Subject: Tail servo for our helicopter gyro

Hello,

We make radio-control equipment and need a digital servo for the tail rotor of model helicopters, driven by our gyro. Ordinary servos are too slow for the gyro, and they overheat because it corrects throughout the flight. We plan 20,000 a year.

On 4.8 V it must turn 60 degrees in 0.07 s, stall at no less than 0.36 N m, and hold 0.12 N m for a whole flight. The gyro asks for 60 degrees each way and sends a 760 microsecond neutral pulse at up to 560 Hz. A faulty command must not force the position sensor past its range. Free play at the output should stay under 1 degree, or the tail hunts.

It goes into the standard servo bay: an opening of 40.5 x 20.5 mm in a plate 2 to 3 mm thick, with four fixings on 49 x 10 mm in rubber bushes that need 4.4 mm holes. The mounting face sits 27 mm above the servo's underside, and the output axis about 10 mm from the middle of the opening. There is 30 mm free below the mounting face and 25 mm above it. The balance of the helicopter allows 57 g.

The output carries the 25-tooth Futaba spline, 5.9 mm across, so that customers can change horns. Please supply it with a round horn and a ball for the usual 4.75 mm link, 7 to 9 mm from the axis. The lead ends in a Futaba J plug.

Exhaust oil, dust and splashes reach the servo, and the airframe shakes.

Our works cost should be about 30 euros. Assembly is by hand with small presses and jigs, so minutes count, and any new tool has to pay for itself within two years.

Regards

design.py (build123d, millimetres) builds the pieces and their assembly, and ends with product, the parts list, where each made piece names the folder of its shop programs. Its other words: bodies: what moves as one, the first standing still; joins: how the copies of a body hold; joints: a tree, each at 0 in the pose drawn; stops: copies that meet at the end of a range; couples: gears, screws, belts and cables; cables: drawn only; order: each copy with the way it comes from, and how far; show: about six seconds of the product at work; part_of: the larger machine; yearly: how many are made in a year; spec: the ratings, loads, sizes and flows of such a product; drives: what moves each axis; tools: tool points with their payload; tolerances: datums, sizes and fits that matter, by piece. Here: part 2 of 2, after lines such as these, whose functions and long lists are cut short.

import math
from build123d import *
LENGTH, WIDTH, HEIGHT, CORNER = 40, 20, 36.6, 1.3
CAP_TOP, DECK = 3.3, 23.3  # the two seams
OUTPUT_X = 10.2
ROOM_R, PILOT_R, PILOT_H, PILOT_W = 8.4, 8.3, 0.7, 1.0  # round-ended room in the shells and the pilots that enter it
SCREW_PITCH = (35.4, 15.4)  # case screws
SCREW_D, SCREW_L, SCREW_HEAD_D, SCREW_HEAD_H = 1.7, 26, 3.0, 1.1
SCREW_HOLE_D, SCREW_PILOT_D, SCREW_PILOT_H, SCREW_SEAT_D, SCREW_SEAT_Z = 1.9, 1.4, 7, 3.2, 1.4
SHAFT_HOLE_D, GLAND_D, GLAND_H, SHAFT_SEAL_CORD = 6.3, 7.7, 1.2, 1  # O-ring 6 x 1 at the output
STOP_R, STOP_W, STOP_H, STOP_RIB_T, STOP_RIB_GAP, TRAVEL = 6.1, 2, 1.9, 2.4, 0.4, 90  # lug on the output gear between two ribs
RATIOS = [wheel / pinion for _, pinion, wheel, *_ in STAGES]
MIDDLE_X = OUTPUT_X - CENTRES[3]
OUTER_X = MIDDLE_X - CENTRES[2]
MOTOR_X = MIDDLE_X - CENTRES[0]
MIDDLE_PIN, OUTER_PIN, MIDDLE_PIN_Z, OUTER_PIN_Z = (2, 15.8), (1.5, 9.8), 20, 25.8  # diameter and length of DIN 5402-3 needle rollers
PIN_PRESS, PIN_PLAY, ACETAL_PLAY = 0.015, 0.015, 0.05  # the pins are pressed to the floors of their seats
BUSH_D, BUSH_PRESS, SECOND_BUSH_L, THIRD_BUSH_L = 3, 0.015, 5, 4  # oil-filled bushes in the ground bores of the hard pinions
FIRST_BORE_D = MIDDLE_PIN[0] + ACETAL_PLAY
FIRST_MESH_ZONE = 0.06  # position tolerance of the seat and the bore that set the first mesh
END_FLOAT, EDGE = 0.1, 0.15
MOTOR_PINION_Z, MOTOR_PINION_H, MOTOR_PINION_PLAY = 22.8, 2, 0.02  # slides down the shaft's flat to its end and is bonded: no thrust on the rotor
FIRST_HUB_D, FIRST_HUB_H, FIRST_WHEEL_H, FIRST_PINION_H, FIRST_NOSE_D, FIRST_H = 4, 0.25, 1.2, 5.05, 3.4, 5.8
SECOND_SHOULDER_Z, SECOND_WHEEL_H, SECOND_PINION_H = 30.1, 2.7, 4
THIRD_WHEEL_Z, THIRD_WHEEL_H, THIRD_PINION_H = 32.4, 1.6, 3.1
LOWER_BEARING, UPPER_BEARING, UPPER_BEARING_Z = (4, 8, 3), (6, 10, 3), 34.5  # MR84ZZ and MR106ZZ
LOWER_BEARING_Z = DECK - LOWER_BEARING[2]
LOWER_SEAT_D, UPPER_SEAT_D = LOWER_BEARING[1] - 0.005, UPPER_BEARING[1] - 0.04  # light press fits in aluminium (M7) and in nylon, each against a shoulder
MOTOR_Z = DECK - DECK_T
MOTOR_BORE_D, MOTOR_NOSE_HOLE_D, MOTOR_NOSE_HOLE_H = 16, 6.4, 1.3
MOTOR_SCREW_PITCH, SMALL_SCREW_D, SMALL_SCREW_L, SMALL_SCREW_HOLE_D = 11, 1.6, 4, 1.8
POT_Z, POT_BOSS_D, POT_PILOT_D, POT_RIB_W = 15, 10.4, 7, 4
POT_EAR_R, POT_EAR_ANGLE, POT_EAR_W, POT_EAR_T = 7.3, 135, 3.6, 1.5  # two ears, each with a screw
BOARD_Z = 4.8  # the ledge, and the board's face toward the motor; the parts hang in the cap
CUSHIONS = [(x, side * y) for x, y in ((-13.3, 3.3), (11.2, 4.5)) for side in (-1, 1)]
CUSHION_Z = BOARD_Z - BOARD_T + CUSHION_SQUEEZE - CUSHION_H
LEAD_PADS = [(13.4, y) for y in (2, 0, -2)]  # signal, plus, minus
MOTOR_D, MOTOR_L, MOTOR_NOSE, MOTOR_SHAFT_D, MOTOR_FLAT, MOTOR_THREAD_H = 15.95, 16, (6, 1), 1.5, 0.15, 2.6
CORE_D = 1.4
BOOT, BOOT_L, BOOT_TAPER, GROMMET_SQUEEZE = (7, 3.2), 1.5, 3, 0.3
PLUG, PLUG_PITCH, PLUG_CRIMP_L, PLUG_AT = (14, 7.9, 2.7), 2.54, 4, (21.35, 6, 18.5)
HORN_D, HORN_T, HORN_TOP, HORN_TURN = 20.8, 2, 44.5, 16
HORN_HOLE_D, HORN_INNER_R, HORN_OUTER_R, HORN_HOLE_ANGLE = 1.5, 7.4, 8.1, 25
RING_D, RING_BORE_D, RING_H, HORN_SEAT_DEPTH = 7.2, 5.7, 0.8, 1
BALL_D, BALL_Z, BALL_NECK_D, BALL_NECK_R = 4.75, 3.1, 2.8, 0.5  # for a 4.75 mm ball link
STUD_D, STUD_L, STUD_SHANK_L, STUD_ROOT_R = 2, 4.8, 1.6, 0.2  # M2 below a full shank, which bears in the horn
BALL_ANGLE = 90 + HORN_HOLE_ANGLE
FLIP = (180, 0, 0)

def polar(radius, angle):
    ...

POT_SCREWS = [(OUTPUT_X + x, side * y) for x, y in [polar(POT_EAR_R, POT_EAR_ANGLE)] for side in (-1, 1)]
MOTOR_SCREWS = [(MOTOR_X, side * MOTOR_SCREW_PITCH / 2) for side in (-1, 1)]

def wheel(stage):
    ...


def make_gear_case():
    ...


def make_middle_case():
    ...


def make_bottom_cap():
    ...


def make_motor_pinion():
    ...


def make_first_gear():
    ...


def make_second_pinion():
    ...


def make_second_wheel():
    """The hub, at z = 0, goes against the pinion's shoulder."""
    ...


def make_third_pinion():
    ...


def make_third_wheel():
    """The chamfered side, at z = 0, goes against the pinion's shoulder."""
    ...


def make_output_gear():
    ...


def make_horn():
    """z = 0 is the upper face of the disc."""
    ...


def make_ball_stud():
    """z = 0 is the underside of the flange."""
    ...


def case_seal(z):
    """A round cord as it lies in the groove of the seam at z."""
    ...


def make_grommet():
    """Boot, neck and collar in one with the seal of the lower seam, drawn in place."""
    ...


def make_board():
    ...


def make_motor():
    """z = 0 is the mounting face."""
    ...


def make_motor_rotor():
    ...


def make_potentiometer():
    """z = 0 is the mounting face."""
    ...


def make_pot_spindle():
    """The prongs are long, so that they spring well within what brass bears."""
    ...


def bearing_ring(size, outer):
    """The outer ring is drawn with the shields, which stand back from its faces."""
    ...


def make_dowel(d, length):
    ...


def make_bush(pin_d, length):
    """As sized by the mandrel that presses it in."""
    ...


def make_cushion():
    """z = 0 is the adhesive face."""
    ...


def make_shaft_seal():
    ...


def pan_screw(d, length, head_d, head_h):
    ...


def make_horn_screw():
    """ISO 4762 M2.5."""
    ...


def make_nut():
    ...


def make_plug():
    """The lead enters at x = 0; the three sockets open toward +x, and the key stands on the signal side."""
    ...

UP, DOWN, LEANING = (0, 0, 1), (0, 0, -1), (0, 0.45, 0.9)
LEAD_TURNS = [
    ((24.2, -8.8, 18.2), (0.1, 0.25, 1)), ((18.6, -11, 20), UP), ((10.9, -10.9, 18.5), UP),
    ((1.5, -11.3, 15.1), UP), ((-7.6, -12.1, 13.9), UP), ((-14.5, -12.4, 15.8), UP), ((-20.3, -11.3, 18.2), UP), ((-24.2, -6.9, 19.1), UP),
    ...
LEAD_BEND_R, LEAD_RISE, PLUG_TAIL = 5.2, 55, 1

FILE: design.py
def lead_core(side):
    """side: 1 signal, 0 plus, -1 minus."""
    boot_x, (out, rise) = LENGTH / 2 + BOOT_L, polar(1, LEAD_RISE)
    climb, across = Vector(0, -out, rise), Vector(0, rise, out)
    start = [((*LEAD_PADS[1 - side], CAP_TOP), (1, 0, 0))]
    start += [((x, side * CORE_D, CAP_TOP), (1, 0, 0)) for x in (OUTPUT_X + PILOT_R - PILOT_W, boot_x)]
    start += [(Vector(boot_x + LEAD_BEND_R, 0, CAP_TOP) + climb * LEAD_BEND_R + across * CORE_D * side, climb)]
    mouth = Vector(PLUG_AT) + Vector(0, 0, side * PLUG_PITCH)
    tail = mouth + Vector(0, PLUG_TAIL, 0)
    end = [(tail + Vector(-LEAD_BEND_R, LEAD_BEND_R, -side * (PLUG_PITCH - CORE_D) / 2), (1, 0, 0))]
    end += [(at, (0, -1, 0)) for at in (tail, mouth - Vector(0, PLUG_CRIMP_L, 0))]
    points = [start[-1][0], *[Vector(at) + Vector(beside).normalized() * CORE_D * side for at, beside in LEAD_TURNS], end[0][0]]
    turns = [(b, ((b - a).normalized() + (c - b).normalized()).normalized()) for a, b, c in zip(points, points[1:], points[2:])]
    return [["case", list(at), list(way)] for at, way in start + turns + end]


SCREWS = [(x * SCREW_PITCH[0] / 2, y * SCREW_PITCH[1] / 2) for x in (-1, 1) for y in (-1, 1)]
HORN_PLACE = Location((OUTPUT_X, 0, HORN_TOP), (0, 0, HORN_TURN))
BALL_PLACE = HORN_PLACE * Location((*polar(HORN_OUTER_R, BALL_ANGLE), 0))

if __name__ == "__main__":
    small_screw = pan_screw(SMALL_SCREW_D, SMALL_SCREW_L, 3.2, 1.3)
    case_screw = pan_screw(SCREW_D, SCREW_L, SCREW_HEAD_D, SCREW_HEAD_H)
    cushion = make_cushion()
    assembly = Compound(children=[
        Location((0, 0, 0)) * make_middle_case(),  # Middle case-1
        Location((0, 0, 0)) * make_gear_case(),  # Gear case-1
        Location((0, 0, 0)) * make_bottom_cap(),  # Bottom cap-1
        Location((0, 0, DECK)) * case_seal(0),  # Case seal-1
        *[Location((x, y, SCREW_SEAT_Z), FLIP) * case_screw for x, y in SCREWS],  # Case screw
        Location((MOTOR_X, 0, MOTOR_Z)) * make_motor(),  # Motor-1
        Location((MOTOR_X, 0, MOTOR_Z)) * make_motor_rotor(),  # Motor rotor-1
        *[Location((x, y, DECK)) * small_screw for x, y in MOTOR_SCREWS],  # Motor screw
        Location((MOTOR_X, 0, MOTOR_PINION_Z)) * make_motor_pinion(),  # Motor pinion-1
        Location((MIDDLE_X, 0, MIDDLE_PIN_Z)) * make_dowel(*MIDDLE_PIN),  # Middle pin-1
        Location((OUTER_X, 0, OUTER_PIN_Z)) * make_dowel(*OUTER_PIN),  # Outer pin-1
        Location((MIDDLE_X, 0, DECK + END_FLOAT)) * make_first_gear(),  # First gear-1
        Location((OUTER_X, 0, SECOND_SHOULDER_Z + SECOND_PINION_H), FLIP) * make_second_pinion(),  # Second pinion-1
        Location((OUTER_X, 0, SECOND_SHOULDER_Z), (180, 0, 180 / wheel(1)[1])) * make_second_wheel(),  # Second wheel-1
        Location((OUTER_X, 0, SECOND_SHOULDER_Z + SECOND_PINION_H), FLIP) * make_bush(OUTER_PIN[0], SECOND_BUSH_L),  # Second bush-1
        Location((MIDDLE_X, 0, THIRD_WHEEL_Z - THIRD_PINION_H)) * make_third_pinion(),  # Third pinion-1
        Location((MIDDLE_X, 0, THIRD_WHEEL_Z)) * make_third_wheel(),  # Third wheel-1
        Location((MIDDLE_X, 0, THIRD_WHEEL_Z - THIRD_PINION_H)) * make_bush(MIDDLE_PIN[0], THIRD_BUSH_L),  # Third bush-1
        Location((OUTPUT_X, 0, 0)) * make_output_gear(),  # Output gear-1
        Location((OUTPUT_X, 0, LOWER_BEARING_Z)) * bearing_ring(LOWER_BEARING, outer=True),  # Lower bearing outer ring-1
        Location((OUTPUT_X, 0, LOWER_BEARING_Z)) * bearing_ring(LOWER_BEARING, outer=False),  # Lower bearing inner ring-1
        Location((OUTPUT_X, 0, UPPER_BEARING_Z)) * bearing_ring(UPPER_BEARING, outer=True),  # Upper bearing outer ring-1
        Location((OUTPUT_X, 0, UPPER_BEARING_Z)) * bearing_ring(UPPER_BEARING, outer=False),  # Upper bearing inner ring-1
        Location((OUTPUT_X, 0, UPPER_BEARING_Z + UPPER_BEARING[2] + GLAND_H - SHAFT_SEAL_CORD / 2)) * make_shaft_seal(),  # Shaft seal-1
        Location((OUTPUT_X, 0, POT_Z)) * make_potentiometer(),  # Potentiometer-1
        Location((OUTPUT_X, 0, POT_Z)) * make_pot_spindle(),  # Potentiometer spindle-1
        *[Location((x, y, POT_Z - POT_EAR_T), FLIP) * small_screw for x, y in POT_SCREWS],  # Potentiometer screw
        Location((0, 0, BOARD_Z), FLIP) * make_board(),  # Board-1
        *[Location((x, y, CUSHION_Z), FLIP) * cushion for x, y in CUSHIONS],  # Board bumper
        Location((0, 0, 0)) * make_grommet(),  # Grommet-1
        Location(Plane(PLUG_AT, x_dir=(0, -1, 0), z_dir=(-1, 0, 0))) * make_plug(),  # Plug-1
        HORN_PLACE * make_horn(),  # Horn-1
        HORN_PLACE * Location((0, 0, -HORN_SEAT_DEPTH)) * make_horn_screw(),  # Horn screw-1
        BALL_PLACE * make_ball_stud(),  # Ball stud-1
        BALL_PLACE * Location((0, 0, -HORN_T), (180, 0, 30 - BALL_ANGLE)) * make_nut(),  # Ball nut-1
    ])

STALL_NM, BALL_CENTRE = 0.36, list((BALL_PLACE * Location((0, 0, BALL_Z))).position)
CASE_BLACK = "#2b2e2d plastic"
BEARING_LOWER, BEARING_UPPER = "ball bearing MR84ZZ 4x8x3", "ball bearing MR106ZZ 6x10x3"
MOTOR_UNIT = "coreless DC motor 16 x 16, 4.8 V, 20000 rpm, 1.7 ohm, stall 6.3 mNm at 2.8 A, rotor 0.4 g cm2, shaft with flat, locating peg"
POT_UNIT = "servo potentiometer 11 mm, 5 kOhm, 220 degrees, split blade spindle, two-ear flange with peg, long board pins"
PINION_STEEL = "case-hardening steel 16MnCr5"  # 58 HRC on flanks and knurl
WHEEL_STEEL = "alloy steel 42CrMo4"  # quenched and tempered as sold, about 30 HRC, so that the knurl bites
GREASE = "synthetic gear grease with PTFE, NLGI 2, 0.3 g"
BUMPERS = [f"Board bumper-{k + 1}" for k in range(len(CUSHIONS))]


def hinge(name, moves, x, z, **more):
    return {"name": name, "type": "hinge", "on": "case", "moves": moves, "at": [x, 0, z], "axis": [0, 0, 1], **more}


def put(*copies, way=UP, travel=25, **more):
    return {"put": list(copies), "from": list(way), "travel": travel, **more}


product = {
    "name": "Digital tail servo, standard size",
    "yearly": 20000,
    "part_of": "model helicopter",
    "pieces": {
        "Middle case": {"folder": "middle_case", "material": "aluminium A380", "finish": "#77786e paint"},
        "Gear case": {"folder": "gear_case", "material": "PA6-GF30", "finish": CASE_BLACK},
        "Bottom cap": {"folder": "bottom_cap", "material": "PA6-GF30", "finish": CASE_BLACK},
        "Motor pinion": {"folder": "motor_pinion", "material": "brass C360", "finish": "brass"},
        "First gear": {"folder": "first_gear", "material": "acetal (POM)", "finish": "white plastic"},
        "Second pinion": {"folder": "second_pinion", "material": PINION_STEEL, "finish": "steel"},
        "Second wheel": {"folder": "second_wheel", "material": "aluminium 7075-T6", "finish": "aluminium"},
        "Third pinion": {"folder": "third_pinion", "material": PINION_STEEL, "finish": "steel"},
        "Third wheel": {"folder": "third_wheel", "material": WHEEL_STEEL, "finish": "steel"},
        "Output gear": {"folder": "output_gear", "material": "stainless steel 420", "finish": "stainless steel"},
        "Horn": {"folder": "horn", "material": "PA6-GF30", "finish": "#1c1c1e plastic"},
        "Ball stud": {"folder": "ball_stud", "material": "stainless steel 303", "finish": "chrome",
                      "threads": [{"male": True, "d": STUD_D, "pitch": 0.4, "from": [0, 0, -STUD_SHANK_L], "to": [0, 0, -STUD_L]}]},
        "Grommet": {"folder": "grommet", "material": "rubber NBR", "finish": "black rubber"},
        "Board": {"folder": "board", "material": "FR4", "finish": "green plastic"},
        "Motor": {"bought": MOTOR_UNIT, "material": "steel", "finish": "zinc steel", "grams": 13,
                  "threads": [{"male": False, "d": SMALL_SCREW_D, "pitch": 0.35, "from": [0, side * MOTOR_SCREW_PITCH / 2, 0], "to": [0, side * MOTOR_SCREW_PITCH / 2, -MOTOR_THREAD_H]} for side in (-1, 1)]},
        "Motor rotor": {"bought": MOTOR_UNIT, "material": "steel", "finish": "steel", "grams": 0.25},
        "Potentiometer": {"bought": POT_UNIT, "material": "PBT-GF30", "finish": "dark green plastic", "grams": 1.2},
        "Potentiometer spindle": {"bought": POT_UNIT, "material": "brass", "finish": "brass", "grams": 0.5},
        "Lower bearing outer ring": {"bought": BEARING_LOWER, "material": "bearing steel 100Cr6", "finish": "steel", "grams": 0.4},
        "Lower bearing inner ring": {"bought": BEARING_LOWER, "material": "bearing steel 100Cr6", "finish": "steel", "grams": 0.2},
        "Upper bearing outer ring": {"bought": BEARING_UPPER, "material": "bearing steel 100Cr6", "finish": "steel", "grams": 0.5},
        "Upper bearing inner ring": {"bought": BEARING_UPPER, "material": "bearing steel 100Cr6", "finish": "steel", "grams": 0.2},
        "Middle pin": {"bought": "hardened and ground needle roller pin DIN 5402-3 2 x 15.8, sort 0/-2, length h13", "material": "bearing steel 100Cr6", "finish": "steel", "grams": 0.4},
        "Outer pin": {"bought": "hardened and ground needle roller pin DIN 5402-3 1.5 x 9.8, sort 0/-2, length h13", "material": "bearing steel 100Cr6", "finish": "steel", "grams": 0.14},
        "Second bush": {"bought": "oil-filled sintered bronze bush 1.5 x 3 x 5", "material": "sintered bronze", "finish": "brass", "grams": 0.17},
        "Third bush": {"bought": "oil-filled sintered bronze bush 2 x 3 x 4", "material": "sintered bronze", "finish": "brass", "grams": 0.1},
        "Case seal": {"bought": "O-ring 29 x 0.8 NBR", "material": "rubber NBR", "finish": "black rubber", "grams": 0.06},
        "Shaft seal": {"bought": "ORING 6x1", "material": "rubber NBR"},
        "Case screw": {"bought": "thread-forming pan head screw 1.7 x 26", "material": "steel", "finish": "zinc steel", "grams": 0.5,
                       "threads": [{"male": True, "d": SCREW_D, "pitch": -0.6, "from": [0, 0, 8 - SCREW_L], "to": [0, 0, -SCREW_L]}]},
        # The five machine screws are set with medium threadlocker, which no join lists
        "Motor screw": {"bought": "ISO7045 M1.6x4"},
        "Potentiometer screw": {"bought": "ISO7045 M1.6x4"},
        "Horn screw": {"bought": "ISO4762 M2.5x6", "finish": "blackened steel"},
        "Ball nut": {"bought": "ISO10511 M2"},
        "Board bumper": {"bought": "FOOT 4x3"},
        "Plug": {"bought": "servo connector Futaba J, keyed 3-pin power and signal plug, 3 A", "material": "PA6", "finish": "#1668a8 plastic", "grams": 0.6},
    },
    "bodies": {
        "case": ["Middle case-1"],
        "output": ["Output gear-1", "Lower bearing inner ring-1", "Upper bearing inner ring-1", "Potentiometer spindle-1", "Horn-1", "Horn screw-1", "Ball stud-1", "Ball nut-1"],
        "third gear": ["Third pinion-1", "Third wheel-1", "Third bush-1"],
        "second gear": ["Second pinion-1", "Second wheel-1", "Second bush-1"],
        "first gear": ["First gear-1"],
        "rotor": ["Motor rotor-1", "Motor pinion-1"],
    },
    "joins": [
        ["Motor pinion-1", "Motor rotor-1", "glue"],  # retaining compound; the flat carries the torque
        ["Middle pin-1", "Middle case-1", "press"],
        ["Outer pin-1", "Middle case-1", "press"],
        ["Second wheel-1", "Second pinion-1", "press"],
        ["Third wheel-1", "Third pinion-1", "press"],
        ["Second bush-1", "Second pinion-1", "press"],
        ["Third bush-1", "Third pinion-1", "press"],
        ["Lower bearing outer ring-1", "Middle case-1", "press"],
        ["Upper bearing outer ring-1", "Gear case-1", "press"],
        ["Lower bearing inner ring-1", "Output gear-1", "press"],  # a push fit on its journal, where its own balls keep it
        ["Horn-1", "Output gear-1", "press"],
        *[[bumper, "Bottom cap-1", "glue"] for bumper in BUMPERS],  # self-adhesive
        ["Motor-1", "Board-1", "solder"],
        ["Potentiometer-1", "Board-1", "solder"],
    ],
    "joints": [
        hinge("output", "output", OUTPUT_X, UPPER_BEARING_Z, range=[-TRAVEL, TRAVEL]),  # from stop to stop; a gyro commands 60 each way
        hinge("third gear", "third gear", MIDDLE_X, THIRD_WHEEL_Z),
        hinge("second gear", "second gear", OUTER_X, SECOND_SHOULDER_Z),
        hinge("first gear", "first gear", MIDDLE_X, DECK + FIRST_H / 2),
        hinge("rotor", "rotor", MOTOR_X, MOTOR_Z),
    ],
    "stops": [{"joint": "output", "at": side * TRAVEL, "between": ["Output gear-1", "Gear case-1"]} for side in (-1, 1)],
    "couples": [
        {"follows": "third gear", "drive": "output", "ratio": -RATIOS[3], "between": ["Third pinion-1", "Output gear-1"]},
        {"follows": "second gear", "drive": "third gear", "ratio": -RATIOS[2], "between": ["Second pinion-1", "Third wheel-1"]},
        {"follows": "first gear", "drive": "second gear", "ratio": -RATIOS[1], "between": ["First gear-1", "Second wheel-1"]},
        {"follows": "rotor", "drive": "first gear", "ratio": -RATIOS[0], "between": ["Motor pinion-1", "First gear-1"]},
    ],
    # The driver gives 2.4 A at most, so 5.4 mN m; x 100 x 0.82 for greased teeth and pins, less 0.01 N m for seal and potentiometer, is 0.43 N m,
    # a fifth over the rating. The output runs free at 1170 degrees a second; with a time constant of 16 ms it goes 60 degrees from rest in 0.067 s.
    "drives": [{"joint": "output", "by": ["Motor-1", "Motor rotor-1"], "rated": 0.12, "peak": STALL_NM, "speed": 857, "brake": False}],
    "tools": [{"on": "Ball stud-1", "at": BALL_CENTRE, "payload_kg": 1.5}],
    # Rails: +4.8 V, 2.4 A at stall, from the receiver's battery through the plug and the lead's red and black cores (0.33 mm2, 3 A) to J1;
    #   +3.3 V, 10 mA, from the regulator U2 for the controller U1 and the potentiometer.
    # Motor: MOSFET bridge Q1 to Q4 (4 A lasting), which U1 switches on four lines to drive, brake or coast, with dead time; the shunt R7 limits it at 2.4 A.
    #   The motor's tags are soldered in at M1.
    # Potentiometer: its three rigid pins are soldered in at J2; its wiper goes to U1's analogue input.
    # Command pulse: the lead's white core to J1, and on to U1's timer input. A servo has no holding brake, fan or stop button.
    # The lead is one flat three-core cable, threaded through the grommet and soldered to the board on the bench; it is listed core by core
    "cables": [{"d": CORE_D, "finish": colour, "through": lead_core(side)} for side, colour in ((1, "#e6dfb4 plastic"), (0, "#a01c26 plastic"), (-1, "black plastic"))],
    "order": [
        {"put": ["Middle case-1"]},
        put("Lower bearing outer ring-1", "Lower bearing inner ring-1"),
        put("Middle pin-1", "Outer pin-1"),
        {"group": "motor", "steps": [{"put": ["Motor-1", "Motor rotor-1"]}, put("Motor pinion-1", travel=10)]},
        put("@motor", way=DOWN),
        put("Motor screw-1", "Motor screw-2"),
        # Pins, thrust faces, teeth and the shaft seal are greased as they go in. Each bush follows its wheel, whose grip would close its bore
        put("First gear-1", grease=GREASE),
        {"group": "second gear", "steps": [{"put": ["Second pinion-1"]}, put("Second wheel-1", way=DOWN, travel=10), put("Second bush-1", way=DOWN, travel=10)]},
        put("@second gear", grease=GREASE),
        put("Output gear-1", grease=GREASE),
        {"group": "third gear", "steps": [{"put": ["Third pinion-1"]}, put("Third wheel-1", travel=10), put("Third bush-1", travel=10)]},
        put("@third gear", grease=GREASE),
        put("Case seal-1"),
        {"group": "gear case", "steps": [{"put": ["Gear case-1"]}, put("Shaft seal-1", way=DOWN, grease=GREASE), put("Upper bearing outer ring-1", "Upper bearing inner ring-1", way=DOWN)]},
        put("@gear case"),
        # The servo now lies upside down with its output held at neutral. The potentiometer comes set to the middle of its track,
        # and is pushed into the slot by its own back, so that its ears take no load
        put("Potentiometer-1", "Potentiometer spindle-1", way=DOWN),
        put("Potentiometer screw-1", "Potentiometer screw-2", way=DOWN),
        # Board, lead and grommet come wired. The board drops over the five tags on to its ledge, and is soldered there from the open side
        put("Board-1", "Grommet-1", way=DOWN, travel=10),
        {"group": "cap", "steps": [{"put": ["Bottom cap-1"]}, put(*BUMPERS, travel=10)]},
        put("@cap", way=DOWN, travel=10),
        put(*[f"Case screw-{k + 1}" for k in range(len(SCREWS))], way=DOWN, travel=30),
        {"group": "horn", "steps": [{"put": ["Horn-1"]}, put("Ball stud-1", travel=10), put("Ball nut-1", way=DOWN, travel=10)]},
        put("@horn", travel=10),
        put("Horn screw-1", travel=10),
        put("Plug-1", way=(1, 0, 0), travel=15),
    ],
    "show": [
        {"move": {"output": 60}, "seconds": 1},
        {"move": {"output": -60}, "seconds": 1.6},
        {"move": {"output": 20}, "seconds": 0.7},
        {"move": {"output": -20}, "seconds": 0.5},
        {"move": {"output": TRAVEL}, "seconds": 1.2},
        {"move": {"output": 0}, "seconds": 1},
    ],
    # The first mesh: the middle pin's seat is held to the motor's, and the first gear's bore to its nose, which one cavity forms with the teeth
    "tolerances": {
        "Middle case": {"datums": [[MOTOR_X, MOTOR_SCREW_PITCH / 2 + SMALL_SCREW_D, MOTOR_Z], [MOTOR_X - MOTOR_BORE_D / 2, 0, MOTOR_Z - MOTOR_L / 2], [OUTPUT_X + LOWER_SEAT_D / 2, 0, DECK - 1]],
                        "features": [{"at": [MIDDLE_X, 0, DECK - 1], "d": MIDDLE_PIN[0] - PIN_PRESS, "size": "H7", "position": FIRST_MESH_ZONE}]},
        "First gear": {"datums": [[FIRST_HUB_D, 0, FIRST_HUB_H], [FIRST_NOSE_D / 2, 0, FIRST_H - EDGE]],
                       "features": [{"at": [0, 0, FIRST_H / 2], "d": FIRST_BORE_D, "size": "H7", "position": FIRST_MESH_ZONE}]},
    },
    "spec": {
        "grams": 57, "volts": 4.8,
        "loads": [{"joint": "output", "newton_metres": STALL_NM},
                  {"on": "Ball stud-1", "newtons": round(1000 * STALL_NM / HORN_OUTER_R), "way": [*polar(1, HORN_TURN + BALL_ANGLE + 90), 0], "at": BALL_CENTRE}],
    },
}
